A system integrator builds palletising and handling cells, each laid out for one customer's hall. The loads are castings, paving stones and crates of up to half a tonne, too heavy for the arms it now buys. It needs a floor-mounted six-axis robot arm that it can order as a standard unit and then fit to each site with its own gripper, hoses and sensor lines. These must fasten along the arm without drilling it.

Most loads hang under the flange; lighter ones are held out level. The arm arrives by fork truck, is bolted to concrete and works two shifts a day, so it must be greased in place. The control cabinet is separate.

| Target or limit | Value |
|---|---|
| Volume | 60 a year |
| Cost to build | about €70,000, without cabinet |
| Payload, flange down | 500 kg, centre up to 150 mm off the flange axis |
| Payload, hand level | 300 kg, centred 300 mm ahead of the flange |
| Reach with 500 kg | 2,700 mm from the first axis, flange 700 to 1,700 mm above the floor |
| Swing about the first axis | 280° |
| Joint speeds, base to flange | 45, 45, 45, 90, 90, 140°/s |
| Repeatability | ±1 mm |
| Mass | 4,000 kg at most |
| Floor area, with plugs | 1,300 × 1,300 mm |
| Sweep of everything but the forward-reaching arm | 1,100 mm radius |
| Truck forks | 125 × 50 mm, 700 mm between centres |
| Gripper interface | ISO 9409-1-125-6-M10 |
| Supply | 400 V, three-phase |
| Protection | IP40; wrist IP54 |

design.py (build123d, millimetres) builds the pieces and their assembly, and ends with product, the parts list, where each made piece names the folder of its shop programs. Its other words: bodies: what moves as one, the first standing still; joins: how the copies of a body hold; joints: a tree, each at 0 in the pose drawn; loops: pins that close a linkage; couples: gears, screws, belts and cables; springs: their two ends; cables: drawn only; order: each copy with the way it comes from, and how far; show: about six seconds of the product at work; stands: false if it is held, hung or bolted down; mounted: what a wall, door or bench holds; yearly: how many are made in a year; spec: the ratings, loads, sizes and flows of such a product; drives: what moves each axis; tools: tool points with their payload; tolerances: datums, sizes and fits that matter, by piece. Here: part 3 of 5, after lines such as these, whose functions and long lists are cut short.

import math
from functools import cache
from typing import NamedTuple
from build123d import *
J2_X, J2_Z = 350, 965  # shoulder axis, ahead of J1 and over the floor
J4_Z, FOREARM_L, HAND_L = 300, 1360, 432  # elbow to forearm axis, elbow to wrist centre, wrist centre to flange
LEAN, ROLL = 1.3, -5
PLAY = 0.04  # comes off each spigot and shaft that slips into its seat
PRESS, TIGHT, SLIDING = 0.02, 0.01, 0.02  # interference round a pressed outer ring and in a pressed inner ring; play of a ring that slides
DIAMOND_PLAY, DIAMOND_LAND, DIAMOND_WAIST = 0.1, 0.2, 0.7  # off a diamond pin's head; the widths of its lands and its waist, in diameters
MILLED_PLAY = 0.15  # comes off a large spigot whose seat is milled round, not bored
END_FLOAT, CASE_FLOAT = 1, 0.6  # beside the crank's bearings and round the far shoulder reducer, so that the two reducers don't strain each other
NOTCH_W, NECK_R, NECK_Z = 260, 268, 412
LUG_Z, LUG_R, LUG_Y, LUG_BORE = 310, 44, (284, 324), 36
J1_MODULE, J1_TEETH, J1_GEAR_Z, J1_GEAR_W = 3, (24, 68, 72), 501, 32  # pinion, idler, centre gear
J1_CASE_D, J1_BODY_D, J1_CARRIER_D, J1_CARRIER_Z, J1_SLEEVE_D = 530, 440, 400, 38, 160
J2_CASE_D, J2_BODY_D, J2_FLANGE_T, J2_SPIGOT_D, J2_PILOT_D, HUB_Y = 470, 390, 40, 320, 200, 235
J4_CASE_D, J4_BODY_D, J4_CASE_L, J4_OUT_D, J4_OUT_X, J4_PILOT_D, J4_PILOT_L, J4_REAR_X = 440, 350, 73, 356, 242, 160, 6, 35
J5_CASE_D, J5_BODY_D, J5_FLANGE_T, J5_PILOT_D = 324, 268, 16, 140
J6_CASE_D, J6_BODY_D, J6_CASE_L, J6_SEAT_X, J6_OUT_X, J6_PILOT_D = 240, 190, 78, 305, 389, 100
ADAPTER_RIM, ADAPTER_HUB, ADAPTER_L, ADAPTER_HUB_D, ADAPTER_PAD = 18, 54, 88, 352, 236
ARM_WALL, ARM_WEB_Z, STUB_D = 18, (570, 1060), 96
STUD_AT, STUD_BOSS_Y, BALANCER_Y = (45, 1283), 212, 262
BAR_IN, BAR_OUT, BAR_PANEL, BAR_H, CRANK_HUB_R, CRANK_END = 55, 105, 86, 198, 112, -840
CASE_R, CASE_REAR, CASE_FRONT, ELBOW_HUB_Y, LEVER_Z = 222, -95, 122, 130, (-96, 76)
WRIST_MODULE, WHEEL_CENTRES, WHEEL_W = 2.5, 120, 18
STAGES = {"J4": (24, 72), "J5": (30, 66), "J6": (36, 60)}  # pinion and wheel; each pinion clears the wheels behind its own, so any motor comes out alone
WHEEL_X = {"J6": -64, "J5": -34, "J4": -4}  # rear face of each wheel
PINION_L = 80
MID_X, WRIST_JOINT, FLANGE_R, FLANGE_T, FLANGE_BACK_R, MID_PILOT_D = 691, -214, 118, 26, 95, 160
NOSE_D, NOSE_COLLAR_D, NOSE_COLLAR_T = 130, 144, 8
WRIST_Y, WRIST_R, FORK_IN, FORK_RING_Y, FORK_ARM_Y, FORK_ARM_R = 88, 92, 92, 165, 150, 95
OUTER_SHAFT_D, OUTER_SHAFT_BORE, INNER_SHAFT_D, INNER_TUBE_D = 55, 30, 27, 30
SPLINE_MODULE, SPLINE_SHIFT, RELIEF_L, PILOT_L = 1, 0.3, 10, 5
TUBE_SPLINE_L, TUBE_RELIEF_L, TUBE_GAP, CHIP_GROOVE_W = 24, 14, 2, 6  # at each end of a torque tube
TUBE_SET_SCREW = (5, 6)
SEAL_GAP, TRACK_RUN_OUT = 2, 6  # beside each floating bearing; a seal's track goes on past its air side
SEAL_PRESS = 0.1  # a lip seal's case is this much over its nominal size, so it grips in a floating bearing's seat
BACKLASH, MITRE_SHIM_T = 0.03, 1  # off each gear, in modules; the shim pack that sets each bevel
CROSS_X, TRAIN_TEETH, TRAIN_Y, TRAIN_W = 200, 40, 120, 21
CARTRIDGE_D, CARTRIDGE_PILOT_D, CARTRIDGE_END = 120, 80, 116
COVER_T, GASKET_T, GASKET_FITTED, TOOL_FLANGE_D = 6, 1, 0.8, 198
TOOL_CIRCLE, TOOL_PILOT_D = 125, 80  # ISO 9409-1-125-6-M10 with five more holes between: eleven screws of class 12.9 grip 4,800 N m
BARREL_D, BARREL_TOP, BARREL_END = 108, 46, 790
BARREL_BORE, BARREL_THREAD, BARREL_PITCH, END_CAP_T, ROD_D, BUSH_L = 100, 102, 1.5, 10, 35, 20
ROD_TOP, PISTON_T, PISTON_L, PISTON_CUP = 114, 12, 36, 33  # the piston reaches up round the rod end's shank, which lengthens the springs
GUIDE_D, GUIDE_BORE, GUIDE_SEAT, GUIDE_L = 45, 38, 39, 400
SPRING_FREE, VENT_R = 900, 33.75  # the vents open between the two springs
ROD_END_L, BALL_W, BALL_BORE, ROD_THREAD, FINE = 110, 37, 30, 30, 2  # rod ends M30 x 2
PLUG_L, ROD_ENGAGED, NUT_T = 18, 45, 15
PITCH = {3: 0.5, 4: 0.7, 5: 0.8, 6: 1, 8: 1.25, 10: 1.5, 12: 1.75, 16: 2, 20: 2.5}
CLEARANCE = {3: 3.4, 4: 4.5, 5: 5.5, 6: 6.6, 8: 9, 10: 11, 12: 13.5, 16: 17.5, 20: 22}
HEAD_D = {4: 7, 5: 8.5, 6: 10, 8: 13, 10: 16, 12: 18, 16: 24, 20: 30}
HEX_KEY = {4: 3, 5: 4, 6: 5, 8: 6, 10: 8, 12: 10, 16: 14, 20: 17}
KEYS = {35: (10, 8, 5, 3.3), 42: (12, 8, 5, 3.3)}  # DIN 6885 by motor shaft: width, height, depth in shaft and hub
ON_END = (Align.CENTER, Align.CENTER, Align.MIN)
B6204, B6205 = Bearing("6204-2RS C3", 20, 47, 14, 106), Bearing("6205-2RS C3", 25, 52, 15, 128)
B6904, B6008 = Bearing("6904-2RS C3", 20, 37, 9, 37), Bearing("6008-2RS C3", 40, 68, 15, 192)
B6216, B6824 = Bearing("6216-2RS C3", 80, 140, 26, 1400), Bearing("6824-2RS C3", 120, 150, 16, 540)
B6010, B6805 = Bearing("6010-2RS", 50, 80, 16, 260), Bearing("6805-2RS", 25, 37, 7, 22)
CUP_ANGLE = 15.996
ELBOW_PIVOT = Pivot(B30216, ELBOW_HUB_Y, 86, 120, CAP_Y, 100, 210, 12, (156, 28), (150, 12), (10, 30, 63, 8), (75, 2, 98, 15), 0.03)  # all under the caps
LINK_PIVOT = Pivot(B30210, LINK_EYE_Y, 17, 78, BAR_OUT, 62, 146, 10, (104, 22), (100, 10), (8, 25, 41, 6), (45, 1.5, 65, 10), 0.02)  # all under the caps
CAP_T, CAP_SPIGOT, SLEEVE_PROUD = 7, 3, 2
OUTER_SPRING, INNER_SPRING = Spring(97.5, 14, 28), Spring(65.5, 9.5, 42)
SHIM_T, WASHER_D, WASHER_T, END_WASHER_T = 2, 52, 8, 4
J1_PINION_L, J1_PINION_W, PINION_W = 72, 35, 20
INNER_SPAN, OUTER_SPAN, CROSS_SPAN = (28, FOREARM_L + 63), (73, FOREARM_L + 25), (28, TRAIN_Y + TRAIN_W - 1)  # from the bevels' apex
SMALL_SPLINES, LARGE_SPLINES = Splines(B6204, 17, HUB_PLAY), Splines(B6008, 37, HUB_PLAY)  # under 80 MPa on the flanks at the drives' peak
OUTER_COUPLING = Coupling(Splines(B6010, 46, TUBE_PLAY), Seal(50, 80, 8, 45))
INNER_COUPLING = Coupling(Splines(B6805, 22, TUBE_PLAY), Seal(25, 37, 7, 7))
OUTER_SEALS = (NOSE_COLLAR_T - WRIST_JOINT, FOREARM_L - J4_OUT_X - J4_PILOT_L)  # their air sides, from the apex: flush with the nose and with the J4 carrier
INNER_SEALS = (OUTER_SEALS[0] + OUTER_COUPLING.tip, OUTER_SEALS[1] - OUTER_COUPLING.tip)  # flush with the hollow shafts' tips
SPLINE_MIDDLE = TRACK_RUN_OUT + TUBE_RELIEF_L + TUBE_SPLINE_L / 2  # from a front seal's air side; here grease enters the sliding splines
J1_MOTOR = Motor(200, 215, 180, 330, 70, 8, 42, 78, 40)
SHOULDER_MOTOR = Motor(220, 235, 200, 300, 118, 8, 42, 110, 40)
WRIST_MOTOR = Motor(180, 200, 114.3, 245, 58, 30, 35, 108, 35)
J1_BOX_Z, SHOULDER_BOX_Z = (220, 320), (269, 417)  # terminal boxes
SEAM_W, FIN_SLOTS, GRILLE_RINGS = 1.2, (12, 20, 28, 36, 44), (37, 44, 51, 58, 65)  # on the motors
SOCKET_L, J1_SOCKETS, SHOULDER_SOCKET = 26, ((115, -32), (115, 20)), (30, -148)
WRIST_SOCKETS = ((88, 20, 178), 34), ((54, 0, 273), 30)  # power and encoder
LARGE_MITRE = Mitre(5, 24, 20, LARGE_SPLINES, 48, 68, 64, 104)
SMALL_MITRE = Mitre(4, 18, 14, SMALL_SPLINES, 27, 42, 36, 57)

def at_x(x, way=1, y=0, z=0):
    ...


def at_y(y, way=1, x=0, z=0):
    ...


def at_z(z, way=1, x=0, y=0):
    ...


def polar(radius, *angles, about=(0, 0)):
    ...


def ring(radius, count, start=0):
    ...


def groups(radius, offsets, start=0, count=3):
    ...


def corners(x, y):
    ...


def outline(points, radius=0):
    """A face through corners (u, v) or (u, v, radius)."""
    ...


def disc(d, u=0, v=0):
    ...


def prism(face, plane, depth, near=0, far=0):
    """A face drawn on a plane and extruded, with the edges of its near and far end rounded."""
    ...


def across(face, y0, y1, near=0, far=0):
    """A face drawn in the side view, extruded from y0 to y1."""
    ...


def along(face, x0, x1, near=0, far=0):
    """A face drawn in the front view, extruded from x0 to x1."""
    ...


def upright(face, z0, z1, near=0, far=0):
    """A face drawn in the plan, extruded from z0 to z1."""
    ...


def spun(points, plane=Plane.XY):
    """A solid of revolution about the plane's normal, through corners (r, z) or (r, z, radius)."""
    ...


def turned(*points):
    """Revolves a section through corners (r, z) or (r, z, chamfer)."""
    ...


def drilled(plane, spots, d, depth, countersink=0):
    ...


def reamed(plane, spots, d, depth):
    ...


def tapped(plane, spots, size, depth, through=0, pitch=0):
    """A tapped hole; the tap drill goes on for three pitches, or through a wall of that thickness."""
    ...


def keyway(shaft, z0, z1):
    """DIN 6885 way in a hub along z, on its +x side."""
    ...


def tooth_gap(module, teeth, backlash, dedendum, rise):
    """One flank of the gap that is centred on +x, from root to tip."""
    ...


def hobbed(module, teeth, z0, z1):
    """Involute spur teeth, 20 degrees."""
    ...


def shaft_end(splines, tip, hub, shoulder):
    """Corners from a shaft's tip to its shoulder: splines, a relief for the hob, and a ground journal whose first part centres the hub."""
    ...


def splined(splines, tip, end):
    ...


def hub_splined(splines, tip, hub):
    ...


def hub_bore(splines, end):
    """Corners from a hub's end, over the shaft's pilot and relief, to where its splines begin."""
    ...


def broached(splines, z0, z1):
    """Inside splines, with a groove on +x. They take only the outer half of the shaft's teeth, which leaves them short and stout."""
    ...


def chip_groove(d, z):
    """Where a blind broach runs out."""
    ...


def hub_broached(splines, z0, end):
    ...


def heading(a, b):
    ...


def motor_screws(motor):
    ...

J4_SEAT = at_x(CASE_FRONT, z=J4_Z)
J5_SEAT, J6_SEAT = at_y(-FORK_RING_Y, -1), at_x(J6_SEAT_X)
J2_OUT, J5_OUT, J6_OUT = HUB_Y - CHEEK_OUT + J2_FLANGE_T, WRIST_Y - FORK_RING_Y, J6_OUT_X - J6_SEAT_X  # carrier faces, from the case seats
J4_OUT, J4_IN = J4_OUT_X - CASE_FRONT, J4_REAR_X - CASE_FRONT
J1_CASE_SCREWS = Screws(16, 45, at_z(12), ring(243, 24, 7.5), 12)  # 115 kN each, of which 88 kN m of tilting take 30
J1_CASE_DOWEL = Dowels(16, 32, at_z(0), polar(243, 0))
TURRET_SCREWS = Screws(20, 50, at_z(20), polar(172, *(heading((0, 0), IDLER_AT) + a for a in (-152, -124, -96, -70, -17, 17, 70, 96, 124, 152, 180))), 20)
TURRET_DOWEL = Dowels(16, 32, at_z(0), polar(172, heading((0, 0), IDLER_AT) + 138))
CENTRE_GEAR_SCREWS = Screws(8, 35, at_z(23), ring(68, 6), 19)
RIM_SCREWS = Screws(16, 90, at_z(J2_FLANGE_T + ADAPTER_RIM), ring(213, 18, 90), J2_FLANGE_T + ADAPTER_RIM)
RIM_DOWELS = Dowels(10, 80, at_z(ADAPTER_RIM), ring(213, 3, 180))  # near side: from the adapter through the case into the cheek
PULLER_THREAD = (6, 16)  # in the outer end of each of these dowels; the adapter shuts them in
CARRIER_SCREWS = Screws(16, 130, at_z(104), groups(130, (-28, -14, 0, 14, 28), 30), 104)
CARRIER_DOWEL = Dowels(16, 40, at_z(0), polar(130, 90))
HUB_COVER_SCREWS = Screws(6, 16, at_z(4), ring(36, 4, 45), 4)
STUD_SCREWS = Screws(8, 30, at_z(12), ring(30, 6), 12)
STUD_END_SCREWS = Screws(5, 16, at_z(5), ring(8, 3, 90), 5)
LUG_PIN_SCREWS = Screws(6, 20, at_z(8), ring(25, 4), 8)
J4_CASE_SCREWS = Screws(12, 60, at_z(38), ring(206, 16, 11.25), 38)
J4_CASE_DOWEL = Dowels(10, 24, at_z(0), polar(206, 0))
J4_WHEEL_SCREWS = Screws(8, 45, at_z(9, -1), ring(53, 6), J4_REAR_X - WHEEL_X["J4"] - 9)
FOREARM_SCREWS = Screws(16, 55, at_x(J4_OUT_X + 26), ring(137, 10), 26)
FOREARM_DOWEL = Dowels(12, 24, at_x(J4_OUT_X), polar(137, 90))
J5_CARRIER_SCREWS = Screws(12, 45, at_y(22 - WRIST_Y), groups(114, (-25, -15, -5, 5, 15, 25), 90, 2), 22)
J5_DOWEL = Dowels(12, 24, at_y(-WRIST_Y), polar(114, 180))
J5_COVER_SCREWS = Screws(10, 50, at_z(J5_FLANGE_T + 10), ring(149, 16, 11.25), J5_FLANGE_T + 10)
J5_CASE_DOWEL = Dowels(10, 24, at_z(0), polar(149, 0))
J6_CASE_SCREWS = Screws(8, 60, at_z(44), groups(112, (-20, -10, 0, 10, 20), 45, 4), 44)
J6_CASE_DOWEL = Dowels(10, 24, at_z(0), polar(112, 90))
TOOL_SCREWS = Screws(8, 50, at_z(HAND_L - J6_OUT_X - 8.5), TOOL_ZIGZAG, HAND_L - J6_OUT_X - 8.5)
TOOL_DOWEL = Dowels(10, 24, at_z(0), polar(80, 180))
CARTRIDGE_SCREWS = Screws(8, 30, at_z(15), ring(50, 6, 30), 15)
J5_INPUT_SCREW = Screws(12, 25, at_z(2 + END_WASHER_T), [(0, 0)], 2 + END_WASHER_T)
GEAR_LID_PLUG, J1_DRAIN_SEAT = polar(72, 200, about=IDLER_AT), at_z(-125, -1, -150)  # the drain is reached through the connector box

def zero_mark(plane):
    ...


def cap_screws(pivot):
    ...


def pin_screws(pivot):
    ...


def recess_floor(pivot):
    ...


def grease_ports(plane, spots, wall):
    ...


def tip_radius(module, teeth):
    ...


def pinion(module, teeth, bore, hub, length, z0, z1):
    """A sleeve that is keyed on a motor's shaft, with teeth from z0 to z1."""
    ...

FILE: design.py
def wrist_pinion(axis, z0):
    return pinion(WRIST_MODULE, STAGES[axis][0], WRIST_MOTOR.shaft, 50, PINION_L, z0, z0 + PINION_W)


def make_end_pinion():
    return wrist_pinion("J4", PINION_L - PINION_W)


def make_middle_pinion():
    return wrist_pinion("J5", (PINION_L - PINION_W) / 2)


def make_rear_pinion():
    return wrist_pinion("J6", PINION_L - PINION_W)


def make_pinion_washer():
    with BuildPart() as washer:
        turned((6.75, 0), (WASHER_D / 2, 0, 0.5), (WASHER_D / 2, WASHER_T, 1), (13.45, WASHER_T), (6.75, WASHER_T - 6.7))  # countersunk for ISO 10642 M12
    return washer.part


def make_j4_wheel():
    """The bearing that locates the outer tail is pressed into it."""
    teeth, r = STAGES["J4"][1], B6008.seat / 2
    tip, face, floor = tip_radius(WRIST_MODULE, teeth), J4_REAR_X - WHEEL_X["J4"], B6008.width - WHEEL_X["J4"]
    with BuildPart() as wheel:
        turned((r, 0, 1), (tip, 0, 1), (tip, WHEEL_W, 1), (65, WHEEL_W), (65, face, 1), (40 - PLAY / 2, face), (40 - PLAY / 2, face + 4, 0.5), (30, face + 4), (30, floor), (r, floor))
        J4_WHEEL_SCREWS.clear(9, 14)
        hobbed(WRIST_MODULE, teeth, 0, WHEEL_W)
    return wheel.part


def set_screw_seat(end, radius):
    """A hub's set screw stands in the relief behind the shaft's splines."""
    return at_x(-radius, -1, z=end - PILOT_L - RELIEF_L / 2)

def make_j5_wheel():
    """The bearing that locates the inner tail is pressed into it."""
    teeth, nose, r = STAGES["J5"][1], -WHEEL_X["J5"], B6204.seat / 2
    tip, floor = tip_radius(WRIST_MODULE, teeth), B6204.width - 6
    with BuildPart() as wheel:
        turned((r, -6, 0.5), (32, -6, 1), (32, 0), (tip, 0, 1), (tip, WHEEL_W, 1), (32, WHEEL_W), (32, nose - 3, 0.5), (25, nose - 3), (25, nose), *hub_bore(LARGE_SPLINES, nose), (LARGE_SPLINES.bore / 2, floor), (r, floor))
        hobbed(WRIST_MODULE, teeth, 0, WHEEL_W)
        hub_broached(LARGE_SPLINES, floor, nose)
        tapped(set_screw_seat(nose, 32), [(0, 0)], 6, 13, 13)
    return wheel.part


def splined_wheel(teeth, width, nose):
    tip, end = tip_radius(WRIST_MODULE, teeth), width + nose
    with BuildPart() as wheel:
        turned((SMALL_SPLINES.bore / 2, 0, 0.5), (tip, 0, 1), (tip, width, 1), (14, width), (14, end), *hub_bore(SMALL_SPLINES, end))
        hobbed(WRIST_MODULE, teeth, 0, width)
        hub_broached(SMALL_SPLINES, 0, end)
    return wheel.part


def make_j6_wheel():
    return splined_wheel(STAGES["J6"][1], WHEEL_W, 6)


def make_train_gear():
    return splined_wheel(TRAIN_TEETH, TRAIN_W, TRAIN_Y - CARTRIDGE_END)


def on_cone(gear, distance, height):
    """Radius and axial place of a point at a cone distance, that high over the pitch cone at the heel."""
    heel = gear.module * gear.teeth / math.sqrt(2)
    return tuple(distance * (1 + way * height / heel) / math.sqrt(2) for way in (1, -1))


def mitre_gap(gear, distance):
    """The section of the gap on +x: the teeth of the back cone, shrunk toward the apex."""
    heel = gear.module * gear.teeth / math.sqrt(2)
    flank = tooth_gap(gear.module, gear.teeth * math.sqrt(2), BACKLASH * gear.module, 1.2, 1.3)
    plane = Plane(Vector(1, 0, 1).normalized() * distance, x_dir=(1, 0, -1), z_dir=(1, 0, 1))
    return plane, [((u - heel) * distance / heel, v * distance / heel) for u, v in flank]


def mitre(gear, bearing=None):
    """A straight bevel gear for a 1:1 pair; its origin is the apex. On the hollow shaft a set screw holds it, on the others an end screw."""
    heel, m, r, end = gear.module * gear.teeth / math.sqrt(2), gear.module, gear.splines.bore / 2, gear.end - MITRE_SHIM_T
    toe, (heel_r, heel_z), floor = heel - gear.face, on_cone(gear, heel, 0), SMALL_MITRE.end + bearing.width if bearing else gear.front
    toe_r, toe_z = on_cone(gear, toe, 0)
    mouth = [(r, floor), (bearing.seat / 2, floor), (bearing.seat / 2, gear.front, 0.5)] if bearing else [(r, gear.front, 0.5)]
    with BuildPart() as part:
        turned(*mouth, *([(toe_r + toe_z - gear.front, gear.front)] if gear.front > toe_z else []), on_cone(gear, toe, m), on_cone(gear, heel, m), (heel_r + heel_z - gear.back, gear.back),
               (gear.hub / 2, gear.back), (gear.hub / 2, end, 0.5), *hub_bore(gear.splines, end))
        sections = []
        for plane, flank in (mitre_gap(gear, d) for d in (toe - 5, heel + 3)):
            right, left = ([plane.from_local_coords((u, way * v)) for u, v in flank] for way in (1, -1))
            sections.append(Wire([Edge.make_spline(right), Edge.make_line(right[-1], left[-1]), Edge.make_spline(left[::-1]), Edge.make_line(left[0], right[0])]))
        gap = Solid.make_loft(sections, ruled=True)
        add([Rot(0, 0, 360 * (k + 0.5) / gear.teeth) * gap for k in range(gear.teeth)], mode=Mode.SUBTRACT)
        hub_broached(gear.splines, floor, end)
        if bearing:
            tapped(set_screw_seat(end, gear.hub / 2), [(0, 0)], 6, 13, 13)
    return part.part


def make_large_mitre():
    return mitre(LARGE_MITRE, B6204)


def make_small_mitre():
    return mitre(SMALL_MITRE)


# J5 and J6 each have a short shaft for the bevel in the wrist and a short tail for the wheel in the elbow, both on two bearings, and a splined torque tube between them.
# At the 111 N m of J6's peak the inner shaft, on bearings 190 apart, tilts 5 arcmin in its 6204 and lets its bevel give 0.07.


def bevel_end(gear, tip):
    return tip, gear.end - MITRE_SHIM_T, gear.end + gear.splines.bearing.width


def wheel_end(splines, tip, hub):
    return tip, hub, hub - splines.bearing.width


def end_tapped(tip, shoulder):
    """Its screw clamps hub and inner ring on the shoulder."""
    tapped(at_z(tip, math.copysign(1, tip - shoulder)), [(0, 0)], 8, 18)


def coupling_end(coupling, seal, way):
    """Corners from the shoulder to the tip, which points that way from the seal's air side."""
    splines, journal = coupling.splines, coupling.bearing.journal / 2
    track, relief = seal + way * TRACK_RUN_OUT, seal + way * (TRACK_RUN_OUT + TUBE_RELIEF_L)
    return [(journal, seal - way * coupling.shoulder), (journal, track, journal - splines.tip / 2), (splines.relief / 2, track), (splines.relief / 2, relief), (splines.tip / 2, relief), (splines.tip / 2, seal + way * coupling.tip, 1)]


def coupling_splined(coupling, seal, way):
    splined(coupling.splines, seal + way * coupling.tip, seal + way * (coupling.tip - TUBE_SPLINE_L))


def hollow_shaft(end, seal, way):
    """Its tip takes the second bearing and the seal of the shaft inside it."""
    (tip, hub, shoulder), r, bore, socket = end, OUTER_SHAFT_D / 2, OUTER_SHAFT_BORE / 2, B6805.sliding_seat / 2
    mouth, abutment = seal + way * OUTER_COUPLING.tip, B6008.bore / 2 + 3.5
    floor = mouth - way * (INNER_COUPLING.shoulder + SEAL_GAP)
    with BuildPart() as shaft:
        turned((bore, tip, 0.5), *shaft_end(LARGE_SPLINES, *end), (abutment, shoulder), (abutment, shoulder + 4 * way), (r, shoulder + 4 * way, 1), (r, seal - way * OUTER_COUPLING.shoulder, 0.5),
               *coupling_end(OUTER_COUPLING, seal, way), (socket, mouth, 0.8), (socket, floor), (bore, floor))
        hub_splined(LARGE_SPLINES, tip, hub)
        coupling_splined(OUTER_COUPLING, seal, way)
    return shaft.part


def solid_shaft(end, seal, way):
    (tip, hub, shoulder), r = end, INNER_SHAFT_D / 2
    with BuildPart() as shaft:
        turned((0, tip), *shaft_end(SMALL_SPLINES, *end), (r, shoulder, 0.5), (r, seal - way * INNER_COUPLING.shoulder), *coupling_end(INNER_COUPLING, seal, way), (0, seal + way * INNER_COUPLING.tip))
        hub_splined(SMALL_SPLINES, tip, hub)
        coupling_splined(INNER_COUPLING, seal, way)
        end_tapped(tip, shoulder)
    return shaft.part


def make_outer_shaft():
    return hollow_shaft(bevel_end(LARGE_MITRE, OUTER_SPAN[0]), OUTER_SEALS[0], 1)


def make_outer_tail():
    return hollow_shaft(wheel_end(LARGE_SPLINES, OUTER_SPAN[1], FOREARM_L), OUTER_SEALS[1], -1)


def make_inner_shaft():
    return solid_shaft(bevel_end(SMALL_MITRE, INNER_SPAN[0]), INNER_SEALS[0], 1)


def make_inner_tail():
    return solid_shaft(wheel_end(SMALL_SPLINES, INNER_SPAN[1], FOREARM_L - WHEEL_X["J5"] + 6), INNER_SEALS[1], -1)


def tube_screw_seat(seals, radius):
    """A tube's set screw stands in the relief behind the tail's splines."""
    return at_x(-radius, -1, z=seals[1] - TRACK_RUN_OUT - (TUBE_GAP + TUBE_RELIEF_L) / 2)


def torque_tube(coupling, seals, d):
    """A set screw keeps it on the tail. Its front end slides on greased splines, and so takes up the forearm's length and its warming."""
    splines, (front, rear) = coupling.splines, (seals[0] + TRACK_RUN_OUT + TUBE_GAP, seals[1] - TRACK_RUN_OUT - TUBE_GAP)
    r, depth = splines.bore / 2, TUBE_RELIEF_L + TUBE_SPLINE_L
    with BuildPart() as tube:
        turned((d / 2, front, 0.5), (d / 2, rear, 0.5), (r, rear, 1), (r, front, 1))
        tapped(tube_screw_seat(seals, d / 2), [(0, 0)], TUBE_SET_SCREW[0], d / 2 - r + 0.5, d / 2 - r + 0.5)
        way_in = seals[0] + SPLINE_MIDDLE
        for z in (front + depth, rear - depth - CHIP_GROOVE_W, way_in - CHIP_GROOVE_W / 2):  # the last leads grease round the sliding splines
            chip_groove(splines.tip + 1, z)
        drilled(at_y(d / 2, z=way_in), [(0, 0)], 4, (d - splines.tip) / 2)  # for a grease gun's needle
        broached(splines, front, front + depth)
        broached(splines, rear - depth, rear)
    return tube.part


def make_outer_tube():
    with BuildPart() as tube:
        add(torque_tube(OUTER_COUPLING, OUTER_SEALS, OUTER_SHAFT_D))
        drilled(at_y(OUTER_SHAFT_D / 2, z=INNER_SEALS[0] + SPLINE_MIDDLE), [(0, 0)], 10, 7)  # lets the needle through to the inner tube
    return tube.part


def make_inner_tube():
    return torque_tube(INNER_COUPLING, INNER_SEALS, INNER_TUBE_D)


def make_cross_shaft():
    ends = bevel_end(SMALL_MITRE, CROSS_SPAN[0]), wheel_end(SMALL_SPLINES, CROSS_SPAN[1], CARTRIDGE_END)
    first, second = ([(0, end[0]), *shaft_end(SMALL_SPLINES, *end), (INNER_SHAFT_D / 2, end[2], 0.5)] for end in ends)
    with BuildPart() as shaft:
        turned(*first, *second[::-1])
        for tip, hub, shoulder in ends:
            hub_splined(SMALL_SPLINES, tip, hub)
            end_tapped(tip, shoulder)
    return shaft.part


def make_cartridge():
    """The rear one's rim also carries the fork's bearing and the J5 seal."""
    low, top, r, w = SMALL_MITRE.end - WRIST_Y, CARTRIDGE_END - WRIST_Y, B6204.sliding_seat / 2, B6204.width
    pilot = (CARTRIDGE_PILOT_D - PLAY) / 2
    with BuildPart() as cartridge:
        turned((r, low, 0.5), (pilot, low, 1), (pilot, 0), (CARTRIDGE_D / 2, 0, 2), (CARTRIDGE_D / 2, top, 1), (r, top, 0.5), (r, top - w), (r - 3, top - w), (r - 3, low + w), (r, low + w))
        CARTRIDGE_SCREWS.clear(top - CARTRIDGE_SCREWS.grip, 14)
    return cartridge.part


def make_shaft_nose():
    """Carries the outer shaft's two bearings and its seal, and centres the wrist body on the forearm."""
    front, joint, floor, end = LARGE_MITRE.end - 2, -WRIST_JOINT, LARGE_MITRE.end + B6008.width, OUTER_SEALS[0]
    fit, collar, rear_floor = (NOSE_D - PLAY) / 2, (NOSE_COLLAR_D - MILLED_PLAY) / 2, end - OUTER_COUPLING.shoulder - SEAL_GAP
    with BuildPart() as nose:
        turned((B6008.seat / 2, front, 1), (45, front, 2), (45, joint - 50), (fit - 1, joint - 32), (fit, joint - 28), *o_ring_groove("nose"), (fit, joint), (collar, joint), (collar, end, 1),
               (B6010.sliding_seat / 2, end, 1), (B6010.sliding_seat / 2, rear_floor), (30, rear_floor), (30, floor), (B6008.seat / 2, floor))
    return nose.part


def make_crank_stub():
    shoulder, end = BAR_OUT + END_FLOAT - HUB_Y, BAR_OUT - B6216.width - HUB_Y
    journal, tight = B6216.sliding_journal / 2, (STUB_D + 0.08) / 2  # it is chilled to go in
    with BuildPart() as stub:
        turned((25, end, 1), (journal, end, 1.5), (journal, shoulder), (tight, shoulder, 1.5), (tight, -20), (60, -20), (60, -6.1, 1), (25, -6.1, 1))
    return stub.part


def cone_back(pivot):
    return pivot.shoulder + pivot.bearing.width


def pin_thread(pivot):
    """Where it begins and ends."""
    return recess_floor(pivot) + SLEEVE_PROUD - 1, pivot.fork - CAP_SPIGOT - 3


def pivot_pin(pivot):
    (flange_d, flange_t), (size, pitch, *_), (start, end) = pivot.flange, pivot.nut, pin_thread(pivot)
    floor, head, r, root = -recess_floor(pivot), (pivot.head - PLAY) / 2, pivot.bearing.sliding_journal / 2, size / 2 - 0.75 * pitch
    with BuildPart() as pin:
        turned((0, floor - flange_t), (flange_d / 2, floor - flange_t, 1), (flange_d / 2, floor), (head, floor), (head, -cone_back(pivot), 1.5), (r, -cone_back(pivot)),
               (r, start - 5, 1.5), (root, start - 5), (root, start), (size / 2, start), (size / 2, end, pitch), (0, end))
        pin_screws(pivot).on(at_z(floor, -1)).clear()
    return pin.part


def make_elbow_pin():
    return pivot_pin(ELBOW_PIVOT)


def make_link_pin():
    return pivot_pin(LINK_PIVOT)


def pivot_sleeve(pivot):
    bore, fit, end = (pivot.bearing.sliding_journal + PLAY) / 2, (pivot.head - PLAY) / 2, recess_floor(pivot) + SLEEVE_PROUD
    with BuildPart() as part:
        turned((bore, cone_back(pivot), 0.5), (fit, cone_back(pivot), 1.5), (fit, end, 0.5), (bore, end, 0.5))
    return part.part


def make_elbow_sleeve():
    return pivot_sleeve(ELBOW_PIVOT)


def make_link_sleeve():
    return pivot_sleeve(LINK_PIVOT)


def pivot_spacer(pivot):
    """It is ground to suit its own pivot, and drawn for bearings of nominal width. Its waist passes through a cup, and keeps it near enough to the axis for the pin to find it."""
    b = pivot.bearing
    half, bore, rib, waist = pivot.shoulder + b.width - b.cone, b.bore / 2 + 0.1, 0.58 * b.bore, pivot.room / 2 - 3
    side = [(bore, half, 1), (rib, half), (rib, half - 6), (waist, half - 6, 1)]
    with BuildPart() as spacer:
        turned(*((r, -z, *more) for r, z, *more in side), *side[::-1])
    return spacer.part


def make_elbow_spacer():
    return pivot_spacer(ELBOW_PIVOT)


def make_link_spacer():
    return pivot_spacer(LINK_PIVOT)


# Caps, flange and balancers


def pivot_cap(pivot):
    """A cover over the pin's flange or nut; it carries no load."""
    fit = pivot.recess[0] / 2 - MILLED_PLAY
    with BuildPart() as cap:
        turned((0, -CAP_SPIGOT), (fit, -CAP_SPIGOT, 0.5), (fit, 0), (pivot.cap / 2, 0), (pivot.cap / 2, CAP_T, 1.5), (0, CAP_T))
        cap_screws(pivot).clear()
        tapped(at_z(CAP_T), ring(pivot.cap / 2 - 11, 4, 45), 5, CAP_T, CAP_T)  # for jacking it off
    return cap.part


def make_elbow_cap():
    return pivot_cap(ELBOW_PIVOT)


def make_link_cap():
    return pivot_cap(LINK_PIVOT)


def make_hub_cover():
    with BuildPart() as cover:
        with BuildSketch():
            Circle(92)
            with Locations(*HUB_COVER_SCREWS.spots):
                Circle(CLEARANCE[6] / 2, mode=Mode.SUBTRACT)
        extrude(amount=HUB_COVER_SCREWS.grip)
    return cover.part


def make_tool_flange():
    face = HAND_L - J6_OUT_X
    with BuildPart() as flange:
        turned((0, 6), (J6_PILOT_D / 2, 6), (J6_PILOT_D / 2, 0, 1), (TOOL_FLANGE_D / 2, 0, 1), (TOOL_FLANGE_D / 2, face, 1.5), (TOOL_PILOT_D / 2, face, 1), (TOOL_PILOT_D / 2, face - 22), (0, face - 22))
        TOOL_SCREWS.clear(8.5, 14)
        TOOL_DOWEL.over(face)
        locating, *holes = ring(TOOL_CIRCLE / 2, 12, 180)
        tapped(at_z(face), holes, 10, 20)
        reamed(at_z(face), [locating], 10, 12)
        zero_mark(at_x(TOOL_FLANGE_D / 2, z=15))
    return flange.part


STUD_SHOULDER = BALANCER_Y - BALL_W / 2 - STUD_BOSS_Y
LUG_PIN_GROOVE = BALANCER_Y - BALL_W / 2 - LUG_Y[1]
STUD_AT_REST = Vector(Pos(J2_X, 0, J2_Z) * Rot(0, LEAN, 0) * Pos(STUD_AT[0], 0, STUD_AT[1]) * Vertex(0, 0, 0))
BALANCER_SPAN = STUD_AT_REST - Vector(J2_X, 0, J2_Z + LUG_Z)
BARREL_L = BARREL_END - BARREL_TOP - 2 * END_CAP_T
ROD_L = round(BALANCER_SPAN.length - ROD_END_L + ROD_ENGAGED - ROD_TOP)
SPRING_FITTED = BARREL_END - END_CAP_T - PLUG_L - ROD_TOP + PISTON_CUP - PISTON_T
HEAD_BOSS = BARREL_TOP + END_CAP_T - ROD_TOP + PISTON_CUP + 3


def make_balancer_stud():
    r, end = (BALL_BORE - PLAY) / 2, STUD_SHOULDER + BALL_W
    with BuildPart() as stud:
        turned((0, -20), (20 - PLAY / 2, -20, 1), (20 - PLAY / 2, 0), (40, 0), (40, STUD_SCREWS.grip, 1), (19, STUD_SCREWS.grip), (19, STUD_SHOULDER), (r, STUD_SHOULDER), (r, end, 0.8), (0, end))
        STUD_SCREWS.clear()
        STUD_END_SCREWS.on(at_z(end)).tap()
    return stud.part


def make_stud_plate():
    with BuildPart() as plate:
        turned((0, 0), (19, 0), (19, STUD_END_SCREWS.grip, 1), (0, STUD_END_SCREWS.grip))
        STUD_END_SCREWS.clear()
    return plate.part


def make_lug_pin():
    """The ball lies between its shoulder and its circlip (DIN 471), 3.5 clear of the lug's cast face."""
    r, fit, groove, shoulder = (BALL_BORE - PLAY) / 2, (LUG_BORE - PLAY) / 2, LUG_PIN_GROOVE, LUG_PIN_GROOVE + BALL_W + 0.2
    with BuildPart() as pin:
        turned((0, groove - 6), (r, groove - 6, 1), (r, groove - 1.6), (14.3, groove - 1.6), (14.3, groove), (r, groove), (r, shoulder), (fit, shoulder, 0.8), (fit, 0), (34, 0), (34, LUG_PIN_SCREWS.grip, 1), (0, LUG_PIN_SCREWS.grip))
        LUG_PIN_SCREWS.clear()
    return pin.part


def make_balancer_barrel():
    core = BARREL_THREAD / 2 - 0.54 * BARREL_PITCH
    mouth = [(BARREL_THREAD / 2, 0), (BARREL_THREAD / 2, PLUG_L + 1), (core, PLUG_L + 1), (core, PLUG_L + 5), (BARREL_BORE / 2, PLUG_L + 6)]
    with BuildPart() as barrel:
        turned((BARREL_D / 2, 0), *mouth, *((r, BARREL_L - z) for r, z in mouth[::-1]), (BARREL_D / 2, BARREL_L))
        for way in (-1, 1):  # lets a grease gun's needle reach the springs
            drilled(at_x(way * BARREL_D / 2, way, z=56), [(0, 0)], 6, (BARREL_D - BARREL_BORE) / 2 + 0.5)
    return barrel.part


def end_cap_rim():
    return [(BARREL_THREAD / 2, -PLUG_L, 1.5), (BARREL_THREAD / 2, -5), (BARREL_THREAD / 2 - 1.5, -5), (BARREL_THREAD / 2 - 1.5, 0), (BARREL_D / 2, 0), (BARREL_D / 2, END_CAP_T, 1.5)]


def make_balancer_head():
    with BuildPart() as head:
        turned((ROD_THREAD / 2, HEAD_BOSS), (25, HEAD_BOSS, 1), (25, -PLUG_L), *end_cap_rim(), (ROD_THREAD / 2, END_CAP_T))
        drilled(at_z(END_CAP_T), ring(38, 2), 8, 8)  # for a face spanner
    return head.part


def make_balancer_gland():
    """It is screwed in under a press that holds the springs down; the piston then rests on the head's boss."""
    with BuildPart() as gland:
        turned((ROD_D / 2 + 2, -PLUG_L, 0.5), *end_cap_rim(), (ROD_D / 2 + 0.5, END_CAP_T, 0.5), (ROD_D / 2 + 0.5, BUSH_L - PLUG_L), (ROD_D / 2 + 2, BUSH_L - PLUG_L))
        drilled(at_z(END_CAP_T), ring(38, 2), 8, 8)  # for a face spanner
        drilled(at_z(END_CAP_T), polar(VENT_R, 90), 4, END_CAP_T + PLUG_L)  # vent
    return gland.part


def make_balancer_rod():
    r, thread, lower = (ROD_D - 0.06) / 2, ROD_THREAD / 2, 74 - ROD_L
    with BuildPart() as rod:
        turned((0, -ROD_L), (thread, -ROD_L, 1.5), (thread, lower - 5), (thread - 1.5, lower - 5), (thread - 1.5, lower), (r, lower, 1), (r, -PISTON_L, 0.5),
               (thread - 1.5, -PISTON_L), (thread - 1.5, 5 - PISTON_L), (thread, 5 - PISTON_L), (thread, 0, 1.5), (0, 0))
        drilled(at_x(r, z=lower + 18), [(0, 0)], 10, 2 * r)  # for the tommy bar that draws the rod into its end and so lifts the piston off the boss
    return rod.part


def make_balancer_piston():
    r, hub, cup, under = BARREL_BORE / 2 - 0.15, (GUIDE_SEAT + 0.1) / 2, ROD_THREAD / 2 + 1.5, PISTON_CUP - PISTON_T
    with BuildPart() as piston:
        turned((ROD_THREAD / 2, -PISTON_L), (hub, -PISTON_L, 1), (hub, -PISTON_T), (GUIDE_D / 2, -PISTON_T), (GUIDE_D / 2, under), (r, under, 0.5), (r, PISTON_CUP, 1.5),
               (cup, PISTON_CUP, 1), (cup, 0), (ROD_THREAD / 2, 0))
        drilled(at_z(PISTON_CUP), ring(VENT_R, 2), 6, PISTON_T)  # lets the air through, and takes a face spanner
    return piston.part


def make_spring_guide():
    """Keeps the inner spring straight and off the rod."""
    floor = GUIDE_L - PISTON_L + PISTON_T - 1
    with BuildPart() as guide:
        turned((GUIDE_BORE / 2, 0), (GUIDE_D / 2, 0, 1.5), (GUIDE_D / 2, GUIDE_L), (GUIDE_SEAT / 2, GUIDE_L), (GUIDE_SEAT / 2, floor), (GUIDE_BORE / 2, floor))
    return guide.part


def coil(spring):
    with BuildPart() as tube:  # the room that its coils take
        Cylinder(spring.outside / 2, SPRING_FITTED, align=ON_END)
        Cylinder(spring.outside / 2 - spring.wire, SPRING_FITTED, align=ON_END, mode=Mode.SUBTRACT)
    return tube.part


def make_balancer_spring():
    return coil(OUTER_SPRING)


def make_inner_spring():
    return coil(INNER_SPRING)


# Bought: reducers. The origin lies on the case's seat; discs, pins and planet gears stay undrawn.

O_RINGS = {"J1": (J1_BODY_D, 4, -14), "J2": (J2_SPIGOT_D, 4, J2_FLANGE_T + 16), "J4": (J4_BODY_D, 4, -14), "J5": (J5_BODY_D, 3, J5_FLANGE_T + 4.5), "J6": (J6_BODY_D, 3, -12), "nose": (NOSE_D, 3, -WRIST_JOINT - 14)}  # seat, cord, height


def o_ring_bore(axis):
    d, cord, _ = O_RINGS[axis]
    return d - 1.5 * cord


def o_ring_groove(axis):
    (d, cord, z), floor = O_RINGS[axis], o_ring_bore(axis) / 2
    return [((d - PLAY) / 2, z - 0.7 * cord), (floor, z - 0.7 * cord), (floor, z + 0.7 * cord), ((d - PLAY) / 2, z + 0.7 * cord)]


def race(r, z0, z1, gap=0):
    """The ridge by which a carrier runs in its main bearings, from the bottom up."""
    return [(r + gap, z0 - gap), (r + 7 + gap, z0 + 7 - gap), (r + 7 + gap, z1 - 7 + gap), (r + gap, z1 + gap)]


def key_on(shaft, z, length):
    width, height, depth, _ = KEYS[shaft]
    return prism(outline(corners(width / 2, length / 2), width / 2), at_x(shaft / 2 - depth, z=z), height)


def make_j1_case():
    fit, r = (J1_BODY_D - PLAY) / 2, J1_CARRIER_D / 2
    with BuildPart() as case:
        turned((60, -125), (fit, -125, 3), *o_ring_groove("J1"), (fit, 0), (J1_CASE_D / 2, 0), (J1_CASE_D / 2, 28, 2), (r + 0.1, 28), *race(r, -100, -24, 0.1)[::-1], (r + 0.1, -110), (54, -110), (54, -113), (60, -113))
        J1_CASE_SCREWS.clear(16)
        J1_CASE_DOWEL.over(28)
        grease_ports(J1_DRAIN_SEAT, [(0, 0)], 15)
    return case.part


def make_j1_carrier():
    r, bore = (J1_CARRIER_D - PLAY) / 2, J1_SLEEVE_D / 2
    with BuildPart() as carrier:
        turned((bore + 0.1, -105), (r, -105), *race(r, -100, -24), (r, J1_CARRIER_Z, 1), (bore + 0.1, J1_CARRIER_Z), *race(bore, -90, 10, 0.1)[::-1])
        TURRET_SCREWS.on(at_z(J1_CARRIER_Z)).tap()
        TURRET_DOWEL.on(at_z(J1_CARRIER_Z)).under()
    return carrier.part


def make_j1_input():
    r, gear = (J1_SLEEVE_D - PLAY) / 2, J1_GEAR_Z - NECK_Z
    with BuildPart() as sleeve:
        turned((55, -105), (r, -105), *race(r, -90, 10), (r, gear + 4, 0.5), (55, gear + 4))
        CENTRE_GEAR_SCREWS.on(at_z(gear)).tap()
    return sleeve.part


def make_shoulder_case():
    body, spigot = (J2_BODY_D - PLAY) / 2, (J2_SPIGOT_D - PLAY) / 2
    with BuildPart() as case:
        turned((182.1, -50), (body, -50, 2), (body, 0), (J2_CASE_D / 2, 0), (J2_CASE_D / 2, J2_FLANGE_T), (spigot, J2_FLANGE_T), *o_ring_groove("J2"), (spigot, 73, 1.5), (148.1, 73), *race(148, -15, 34, 0.1)[::-1], (148.1, -24.9), (182.1, -24.9))
        drilled(at_z(J2_FLANGE_T), RIM_SCREWS.spots, CLEARANCE[RIM_SCREWS.size], J2_FLANGE_T)
        reamed(at_z(J2_FLANGE_T), RIM_DOWELS.spots, RIM_DOWELS.d, J2_FLANGE_T)
    return case.part


def make_shoulder_carrier():
    pilot = (J2_PILOT_D - PLAY) / 2
    with BuildPart() as carrier:
        turned((0, J2_OUT - 6), (pilot, J2_OUT - 6, 1), (pilot, J2_OUT), (182, J2_OUT), (182, -25), (148, -25), *race(148, -15, 34), (148, 70), (35.1, 70), *race(35, -10, 40, 0.1)[::-1], (35.1, -20.1), (0, -20.1))
        CARRIER_SCREWS.on(at_z(J2_OUT)).clear(70 - J2_OUT - CARRIER_SCREWS.grip)
        CARRIER_DOWEL.on(at_z(J2_OUT)).over()
    return carrier.part


def make_shoulder_input():
    face, r = J2_FLANGE_T + ADAPTER_L, SHOULDER_MOTOR.shaft / 2
    top, floor = face - SHOULDER_MOTOR.shoulder, face - SHOULDER_MOTOR.tip - 2
    with BuildPart() as gear:
        turned((0, -20), (35, -20), *race(35, -10, 40), (35, top), (r, top, 1), (r, floor), (0, floor))
        keyway(SHOULDER_MOTOR.shaft, floor, top)
    return gear.part


def make_j4_case():
    fit = (J4_BODY_D - PLAY) / 2
    with BuildPart() as case:
        turned((150.1, -80), (fit, -80, 3), *o_ring_groove("J4"), (fit, 0), (J4_CASE_D / 2, 0), (J4_CASE_D / 2, J4_CASE_L - 16), (J4_CASE_D / 2 - 22, J4_CASE_L), (150.1, J4_CASE_L), *race(150, -65, 60, 0.1)[::-1])
        add([Rot(0, 0, heading((0, 0), spot)) * upright(outline(corners(30, 19), 8).translate((221, 0)), J4_CASE_SCREWS.grip, J4_CASE_L + 1) for spot in J4_CASE_SCREWS.spots], mode=Mode.SUBTRACT)
        J4_CASE_SCREWS.clear()
        J4_CASE_DOWEL.over()
    return case.part


def make_j4_carrier():
    pilot, fore = (J4_PILOT_D - PLAY) / 2, Plane(J4_SEAT.location.inverse() * Pos(0, 0, J4_Z))
    with BuildPart() as carrier:
        turned((65.1, -78), (150, -78), *race(150, -65, 60), (150, J4_CASE_L + 3), (J4_OUT_D / 2, J4_CASE_L + 3, 2), (J4_OUT_D / 2, J4_OUT, 2), (pilot, J4_OUT), (pilot, J4_OUT + J4_PILOT_L, 1), (B6010.sliding_seat / 2, J4_OUT + J4_PILOT_L, 1), (B6010.sliding_seat / 2, 60), (65.1, 60), *race(65, -60, 45, 0.1)[::-1])
        FOREARM_SCREWS.on(fore).tap()
        FOREARM_DOWEL.on(fore).under()
    return carrier.part


def make_j4_input():
    with BuildPart() as sleeve:
        turned((40, J4_IN, 0.5), (65, J4_IN), *race(65, -60, 45), (65, 59.9), (40, 59.9))
        J4_WHEEL_SCREWS.on(at_z(WHEEL_X["J4"] - CASE_FRONT)).tap()
    return sleeve.part


def make_j5_case():
    fit = (J5_BODY_D - PLAY) / 2
    with BuildPart() as case:
        turned((128.1, -71), (fit, -71, 1.5), (fit, 0), (J5_CASE_D / 2, 0), (J5_CASE_D / 2, J5_FLANGE_T), (fit, J5_FLANGE_T), *o_ring_groove("J5"), (fit, J5_FLANGE_T + 8.5, 1), (0, J5_FLANGE_T + 8.5), (0, 20.1), (112.1, 20.1), *race(112, -30, 12, 0.1)[::-1], (112.1, -39.9), (128.1, -39.9))
        drilled(at_z(J5_FLANGE_T), J5_COVER_SCREWS.spots, CLEARANCE[J5_COVER_SCREWS.size], J5_FLANGE_T)
        J5_CASE_DOWEL.over()
    return case.part


def make_j5_carrier():
    pilot, wrist = (J5_PILOT_D - PLAY) / 2, Plane(J5_SEAT.location.inverse())
    with BuildPart() as carrier:
        turned((45, J5_OUT - 6), (pilot, J5_OUT - 6, 1), (pilot, J5_OUT), (128, J5_OUT), (128, -40), (112, -40), *race(112, -30, 12), (112, 20), (25.1, 20), *race(25, -45, 0, 0.1)[::-1], (25.1, -58), (45, -58))
        J5_CARRIER_SCREWS.on(wrist).tap()
        J5_DOWEL.on(wrist).under()
    return carrier.part


def make_j5_input():
    shoulder, tip = LARGE_MITRE.end - FORK_RING_Y, OUTER_SPAN[0] - FORK_RING_Y
    with BuildPart() as shaft:
        turned((0, tip), *shaft_end(LARGE_SPLINES, tip, shoulder - MITRE_SHIM_T, shoulder), (25, shoulder), *race(25, -45, 0), (25, 20), (0, 20))
        hub_splined(LARGE_SPLINES, tip, shoulder - MITRE_SHIM_T)
        J5_INPUT_SCREW.on(at_z(tip, -1)).tap()
    return shaft.part

def make_j6_case():
    fit = (J6_BODY_D - PLAY) / 2
    with BuildPart() as case:
        turned((78.1, -33), (fit, -33, 2), *o_ring_groove("J6"), (fit, 0), (J6_CASE_D / 2, 0), (J6_CASE_D / 2, J6_CASE_L - 22), (J6_CASE_D / 2 - 16, J6_CASE_L - 22), (J6_CASE_D / 2 - 16, J6_CASE_L, 2), (94.1, J6_CASE_L), (94.1, 54.9), (78.1, 54.9), *race(78, -22, 45, 0.1)[::-1])
        J6_CASE_SCREWS.clear(J6_CASE_L - J6_CASE_SCREWS.grip, 17)
        J6_CASE_DOWEL.over()
        drilled(at_z(J6_CASE_L - 22), groups(112, (-5, 5), 0, 4), 6.8, 14)  # for lifting and jacking it
    return case.part


def make_j6_carrier():
    pilot = (J6_PILOT_D - PLAY) / 2
    with BuildPart() as carrier:
        turned((14.1, -33), (78, -33), *race(78, -22, 45), (78, 55), (94, 55), (94, J6_OUT), (pilot, J6_OUT), (pilot, J6_OUT + 5, 1), (0, J6_OUT + 5), (0, 30.1), (14.1, 30.1), *race(14, -20, 20, 0.1)[::-1])
        TOOL_SCREWS.on(at_z(J6_OUT)).tap()
        TOOL_DOWEL.on(at_z(J6_OUT)).under()
    return carrier.part


J6_INPUT_TIP = CROSS_X - J6_SEAT_X + CROSS_SPAN[0]


def make_j6_input():
    shoulder = CROSS_X - J6_SEAT_X + SMALL_MITRE.end
    with BuildPart() as shaft:
        turned((0, J6_INPUT_TIP), *shaft_end(SMALL_SPLINES, J6_INPUT_TIP, shoulder - MITRE_SHIM_T, shoulder), (14, shoulder), *race(14, -20, 20), (14, 30), (0, 30))
        hub_splined(SMALL_SPLINES, J6_INPUT_TIP, shoulder - MITRE_SHIM_T)
        tapped(at_z(J6_INPUT_TIP, -1), [(0, 0)], 8, 18)
    return shaft.part


# Bought: servo motors. The origin lies on the flange's face, and the shaft points to -z.


def octagon(half, cut):
    return outline([(sx * x, sy * y) for sx, sy in corners(1, 1) for x, y in ((half, half - cut), (half - cut, half))[:: sx * sy]], 4)


def motor_room(motor):
    """Radius of the bore, and where winding and brake begin and end"""
    return motor.flange / 2 - 22, (36, round(0.66 * motor.length)), (round(0.72 * motor.length), motor.length - 16)


def seam(face, plane):
    """The groove where two parts of a housing meet, round a body of that section."""
    return prism(Face(face.outer_wire().offset_2d(1)), plane, SEAM_W) - prism(Face(face.outer_wire().offset_2d(-SEAM_W)), plane, SEAM_W)


def button_heads(plane, spots, d):
    head = spun([(0, -1), (d / 2, -1), (d / 2, 0.3 * d, 0.2 * d), (0, 0.3 * d)]) - upright(outline(ring(0.25 * d, 6)), 0, d)
    return [plane.location * Pos(spot) * head for spot in spots]


def motor_housing(motor, ribs):
    half, (bore, _, (brake, _)), journal = motor.flange / 2, motor_room(motor), motor.shaft / 2 + 4.1
    screws, frame = motor_screws(motor), octagon(motor.flange / 2 - 2, 24)
    with BuildPart() as housing:
        add(upright(octagon(half, 12), 0, screws.grip))
        add(upright(disc(motor.spigot - PLAY), -4, 0))
        add(upright(frame - [outline(corners(30, 30), 14).translate((1.22 * u, 1.22 * v)) for u, v in screws.spots], screws.grip, motor.length))
        if ribs:
            slot = along(outline([(-2, ribs[0]), (2, ribs[0]), (2, ribs[1]), (-2, ribs[1])]), half - 7, half)
            add([Rot(0, 0, 90 * k) * Pos(0, side * v) * slot for k in range(4) for side in (-1, 1) for v in FIN_SLOTS], mode=Mode.SUBTRACT)
        add([seam(frame, at_z(z)) for z in (screws.grip + 5, brake - 25, motor.length - 16)], mode=Mode.SUBTRACT)  # end shields and brake housing
        add(upright(disc(110), motor.length, motor.length + 56, far=8))  # encoder cover
        add(upright(disc(126), motor.length, motor.length + 5, far=1))
        add(button_heads(at_z(motor.length + 5), ring(59, 4, 45), 6))
        add(spun([(0, -4), (journal, -4), (journal, 24), (bore, 24), (bore, motor.length - 16), (15.1, motor.length - 16), (15.1, motor.length), (48, motor.length), (48, motor.length + 50), (0, motor.length + 50)]), mode=Mode.SUBTRACT)
        screws.clear()
    return housing.part


def plug_boss(plane, d, length):
    return spun([(0, -3), (d / 2 + 3, -3), (d / 2 + 3, 6), (d / 2 - 2, 6), (d / 2 - 2, length - 14), (d / 2, length - 14), (d / 2, length, 2), (d / 2 - 5, length), (d / 2 - 5, length - 6), (0, length - 6)], plane)


def make_j1_motor():
    low, high = J1_BOX_Z
    with BuildPart() as motor:
        add(motor_housing(J1_MOTOR, (85, 170)))
        add(along(outline([(-55, low), (55, low), (55, high), (-55, high)], 3), 90, 140))  # terminal box
        add([plug_boss(at_z(low, -1, *spot), d, SOCKET_L) for spot, d in zip(J1_SOCKETS, (30, 24))])
    return motor.part


def make_shoulder_motor():
    end, (low, high) = SHOULDER_MOTOR.length + SHOULDER_MOTOR.tail, SHOULDER_BOX_Z
    box = outline([(-78, low), (78, low), (78, high), (-78, high)], 6)
    with BuildPart() as motor:
        add(upright(octagon(120, 40), 140, end, far=3))  # fan cowl
        add(upright(octagon(116, 38), 170, end - 6), mode=Mode.SUBTRACT)
        add(upright(disc(200), 139, 171), mode=Mode.SUBTRACT)
        add(upright(disc(140), end - 7, end), mode=Mode.SUBTRACT)
        add([spun([(r, end - 5), (r + 3, end - 5), (r + 3, end - 1), (r, end - 1)]) for r in GRILLE_RINGS] + [upright(disc(66), end - 6, end - 1)])
        add([Rot(0, 0, a) * upright(outline(corners(72, 3)), end - 6, end - 2) for a in (45, 135)])
        add([upright(disc(20, *spot), 139, end) for spot in motor_screws(SHOULDER_MOTOR).spots], mode=Mode.SUBTRACT)  # lets the driver through
        add([along(outline([(-SEAM_W / 2, 140), (SEAM_W / 2, 140), (SEAM_W / 2, end - 4), (-SEAM_W / 2, end - 4)]), x, x + 2) for x in (-121, 119)], mode=Mode.SUBTRACT)  # the cowl's halves meet
        add(button_heads(at_z(end), ring(86, 4), 9))  # the fan's screws
        add(button_heads(at_z(end), corners(108, 62), 6))  # the end plate's
        add(motor_housing(SHOULDER_MOTOR, (50, 125)))
        add(across(box, -217, -117, near=4))  # terminal box
        add(seam(box, at_y(-209, -1)), mode=Mode.SUBTRACT)  # its lid
        add(button_heads(at_y(-217, -1, 0, (low + high) / 2), corners(66, 62), 9))
        add([plug_boss(at_z(low, -1, way * SHOULDER_SOCKET[0], SHOULDER_SOCKET[1]), 36, SOCKET_L) for way in (-1, 1)])
        for u, v, d in ((-22, -150, 48), (38, -148, 40), (12, -188, 22)):
            add(plug_boss(at_z(high, 1, u, v), d, d * 0.5 + 14))
        add([head for side in (-1, 1) for head in button_heads(at_x(side * 120, side, 0, 240), [(-40, 0), (40, 0)], 16)])  # the cowl's screws
    return motor.part


def make_wrist_motor():
    with BuildPart() as motor:
        add(motor_housing(WRIST_MOTOR, ()))
        for (x, y, z), d in WRIST_SOCKETS:
            plate, half = at_x(x + 3, 1, y, z), d / 2 + 4
            add(plug_boss(at_x(x, 1, y, z), d, 38))
            add(prism(outline(corners(half, half), 4), plate, -7))  # the socket's flange
            add(button_heads(plate, corners(half - 3, half - 3), 4))
    return motor.part


def motor_rotor(motor, tapped_end=True):
    (bore, (z0, z1), (b0, _)), r = motor_room(motor), motor.shaft / 2
    with BuildPart() as rotor:
        turned((0, -motor.tip), (r, -motor.tip, 1), (r, -motor.shoulder), (r + 4, -motor.shoulder), (r + 4, 24.1), (r + 9, 24.1), (r + 9, z0), (0.6 * bore, z0), (0.6 * bore, z1), (r, z1), (r, b0 - 0.1), (15, b0 - 0.1), (15, motor.length + 30), (0, motor.length + 30))
        add(key_on(motor.shaft, -(motor.tip + motor.shoulder) / 2, 56))
        if tapped_end:
            tapped(at_z(-motor.tip, -1), [(0, 0)], 12, 28)
    return rotor.part


def motor_winding(motor):
    bore, (z0, z1), _ = motor_room(motor)
    with BuildPart() as winding:
        turned((0.6 * bore + 1, z0), (0.7 * bore, z0), (0.7 * bore, z0 - 10, 4), (bore - 4, z0 - 10, 4), (bore - 4, z0), (bore, z0), (bore, z1), (bore - 4, z1), (bore - 4, z1 + 10, 4), (0.7 * bore, z1 + 10, 4), (0.7 * bore, z1), (0.6 * bore + 1, z1))
    return winding.part


def motor_brake(motor):
    bore, _, (z0, z1) = motor_room(motor)
    with BuildPart() as brake:
        turned((15.1, z0), (bore - 6, z0), (bore - 6, z0 + 8), (bore - 14, z0 + 8), (bore - 14, z0 + 14), (bore - 6, z0 + 14), (bore - 6, z1), (15.1, z1))
    return brake.part


def motor_encoder(motor):
    z = motor.length
    with BuildPart() as encoder:
        turned((15.1, z), (40, z), (40, z + 6), (34, z + 6), (34, z + 40, 2), (0, z + 40), (0, z + 31), (15.1, z + 31))
    return encoder.part


def make_motor_fan():
    z = SHOULDER_MOTOR.length + SHOULDER_MOTOR.tail - 6
    with BuildPart() as fan:
        turned((71, z - 42), (78, z - 42), (78, z), (71, z))
        add(upright(disc(64), z - 40, z - 4))
        add([Rot(0, 0, 360 * k / 7) * Pos(50, 0, z - 22) * Rot(50, 0, 0) * Solid.make_box(46, 2, 36).translate((-23, -1, -18)) for k in range(7)])
    return fan.part


# Bought: bearings, seals and small parts


def ball_ring(bearing, outer):
    """A sealed ball bearing stands on z = 0; the outer ring is drawn with balls and seals."""
    r, big, w = bearing.bore / 2, bearing.outside / 2, bearing.width
    land = r + 0.31 * (big - r)
    track = [(land, 0.3 * w), (land - 0.1 * (big - r), 0.42 * w), (land - 0.1 * (big - r), 0.58 * w), (land, 0.7 * w)]
    with BuildPart() as part:
        if outer:
            lip = big - 0.25 * (big - r)
            turned((land + 0.05, 0.3), (lip, 0.3), (lip, 0), (big, 0, 0.3), (big, w, 0.3), (lip, w), (lip, w - 0.3), (land + 0.05, w - 0.3), *((a + 0.05, z) for a, z in track[::-1]))
        else:
            turned((r, 0, 0.3), (land, 0), *track, (land, w), (r, w, 0.3))
    return part.part


def taper_cup(b):
    """The cup's back lies on z = 0."""
    slope = math.tan(math.radians(CUP_ANGLE))
    with BuildPart() as cup:
        Cylinder(b.outside / 2, b.cup, align=ON_END)
        fillet(cup.edges().filter_by(GeomType.CIRCLE).sort_by(Axis.Z)[0], b.cup_corner)
        Cone(0.04 - b.apex * slope, 0.04 + (b.cup - b.apex) * slope, b.cup, align=ON_END, mode=Mode.SUBTRACT)
    return cup.part


def taper_cone(b):
    """The cone with its rollers and cage, as it lies in the cup."""
    half = math.radians(CUP_ANGLE - b.lean)
    slope, long = math.tan(math.radians(b.lean) - half), 0.68 * b.cone
    low, high = b.width - 0.87 * b.cone, b.width - 0.19 * b.cone
    r_low, r_high = ((z - b.apex) * slope + 0.05 for z in (low, high))
    cage, flare, rib = (b.bore + b.outside) / 4 + 0.2 * b.roller, 0.41 * b.cone * math.tan(math.radians(b.lean)), 0.12 * b.roller
    with BuildPart() as cone:
        with Locations((0, 0, (low + high) / 2)):
            Cone(cage - flare, cage + flare, 0.82 * b.cone)
            Cone(cage - flare - rib, cage + flare - rib, 0.82 * b.cone, mode=Mode.SUBTRACT)
        with Locations(*[Rot(0, 0, 360 * k / b.rollers) * Pos(0, 0, b.apex) * Rot(0, b.lean, 0) * Pos(0, 0, b.reach) for k in range(b.rollers)]):
            Cone((b.reach - long / 2) * math.tan(half), (b.reach + long / 2) * math.tan(half), long)
        with BuildSketch(Plane.XZ):
            Polygon((b.bore / 2, b.width - b.cone), (r_low + rib, b.width - b.cone), (r_low + rib, low), (r_low, low), (r_high, high),
                    (r_high + 0.35 * b.roller, high), (r_high + 0.35 * b.roller, b.width), (b.bore / 2, b.width), align=None)
        revolve(axis=Axis.Z)
        fillet(cone.edges().filter_by(GeomType.CIRCLE).group_by(Axis.Z)[-1].sort_by(SortBy.RADIUS)[0], b.cone_corner)
    return cone.part


def shaft_seal(shaft, outside, width):
    """The air side lies on z = 0."""
    r, h = shaft / 2, (outside - shaft) / 2
    case = [(r + a * h, b * width) for a, b in ((0.93, 0), (1, 0.1), (1, 0.9), (0.93, 1), (0.76, 1), (0.72, 0.28))]
    lip = [(r + a * width, b * width) for a, b in ((0.3, 0.28), (0.3, 0.56), (0.41, 0.62), (0.41, 0.74), (0.3, 0.95), (0.23, 0.95), (0, 0.72), (0.205, 0.28), (0.22, 0))]
    with BuildPart() as seal:
        turned(*case, *lip)
    return seal.part


def pressed_seal(seal):
    return shaft_seal(seal.shaft, seal.outside + SEAL_PRESS, seal.width)


def pivot_seal(pivot):
    """It is fitted with its lip outward, so that old grease can leave."""
    return shaft_seal(pivot.head, pivot.bearing.outside, pivot.seal)


def o_ring(axis):
    cord = O_RINGS[axis][1]
    with BuildPart() as seal:
        Torus((o_ring_bore(axis) + cord) / 2, cord / 2)
    return seal.part


def hex_socket(across_flats, top, depth):
    add(upright(outline(ring(across_flats / math.sqrt(3), 6)), top - depth, top), mode=Mode.SUBTRACT)


@cache
def cap_screw(size, length):
    with BuildPart() as screw:
        turned((0, -length), (size / 2, -length, 0.6), (size / 2, 0), (HEAD_D[size] / 2, 0), (HEAD_D[size] / 2, size, size / 10), (0, size))
        hex_socket(HEX_KEY[size], size, 0.55 * size)
    return screw.part


def make_end_screw():
    with BuildPart() as screw:
        turned((0, -30), (6, -30, 1.2), (6, -7.44), (13.44, 0), (0, 0))
        hex_socket(8, 0, 4.5)
    return screw.part


def button_screw(size, length, head, height):
    with BuildPart() as screw:
        turned((0, -length), (size / 2, -length, size / 12), (size / 2, 0), (head / 2, 0), (head / 2, height / 5), (head / 2.4, 0.6 * height), (head / 4, height), (0, height))
        hex_socket(0.6 * size, height, 0.55 * height)
    return screw.part


def set_screw(size, length):
    with BuildPart() as screw:
        turned((0, -length), (size / 2, -length, size / 10), (size / 2, 0), (0, 0))
        hex_socket(size / 2, 0, 3)
    return screw.part


def dowel(pins):
    with BuildPart() as pin:
        turned((0, 0), (pins.d / 2, 0, pins.d / 10), (pins.d / 2, pins.length, pins.d / 10), (0, pins.length))
    return pin.part


def diamond_pin(pins):
    """Its lower half is pressed in. Its head touches on two lands, on the y axis, and gives way along x."""
    r, head, half = (pins.d + PRESS) / 2, (pins.d - DIAMOND_PLAY) / 2, pins.length / 2
    land, waist, lead = DIAMOND_LAND * pins.d / 2, DIAMOND_WAIST * pins.d / 2, pins.d / 10
    with BuildPart() as pin:
        turned((0, 0), (r, 0, lead), (r, half), (head, half), (head, pins.length, lead), (0, pins.length))
        for side in (-1, 1):
            relief = [(side * u, v) for u, v in ((land, -r), (r, -r), (r, r), (land, r), (land, head), (waist, 0), (land, -head))]
            add(upright(outline(relief), half, pins.length), mode=Mode.SUBTRACT)
    return pin.part


def pull_dowel(pins):
    """ISO 8735: a puller screws into its outer end."""
    size, depth = PULLER_THREAD
    with BuildPart() as pin:
        add(dowel(pins))
        tapped(at_z(pins.length), [(0, 0)], size, depth - 3 * PITCH[size])
    return pin.part


def sleeve(bore, outside, length):
    with BuildPart() as part:
        turned((bore / 2, 0), (outside / 2, 0), (outside / 2, length), (bore / 2, length))
    return part.part


def pivot_nut(pivot):
    size, _, outside, height = pivot.nut
    with BuildPart() as nut:
        turned((size / 2, 0), (outside / 2, 0, 1.5), (outside / 2, height, 1), (size / 2, height))
        with PolarLocations(outside / 2, 4):
            Box(0.07 * outside, 0.09 * outside, height, align=ON_END, mode=Mode.SUBTRACT)
    return nut.part
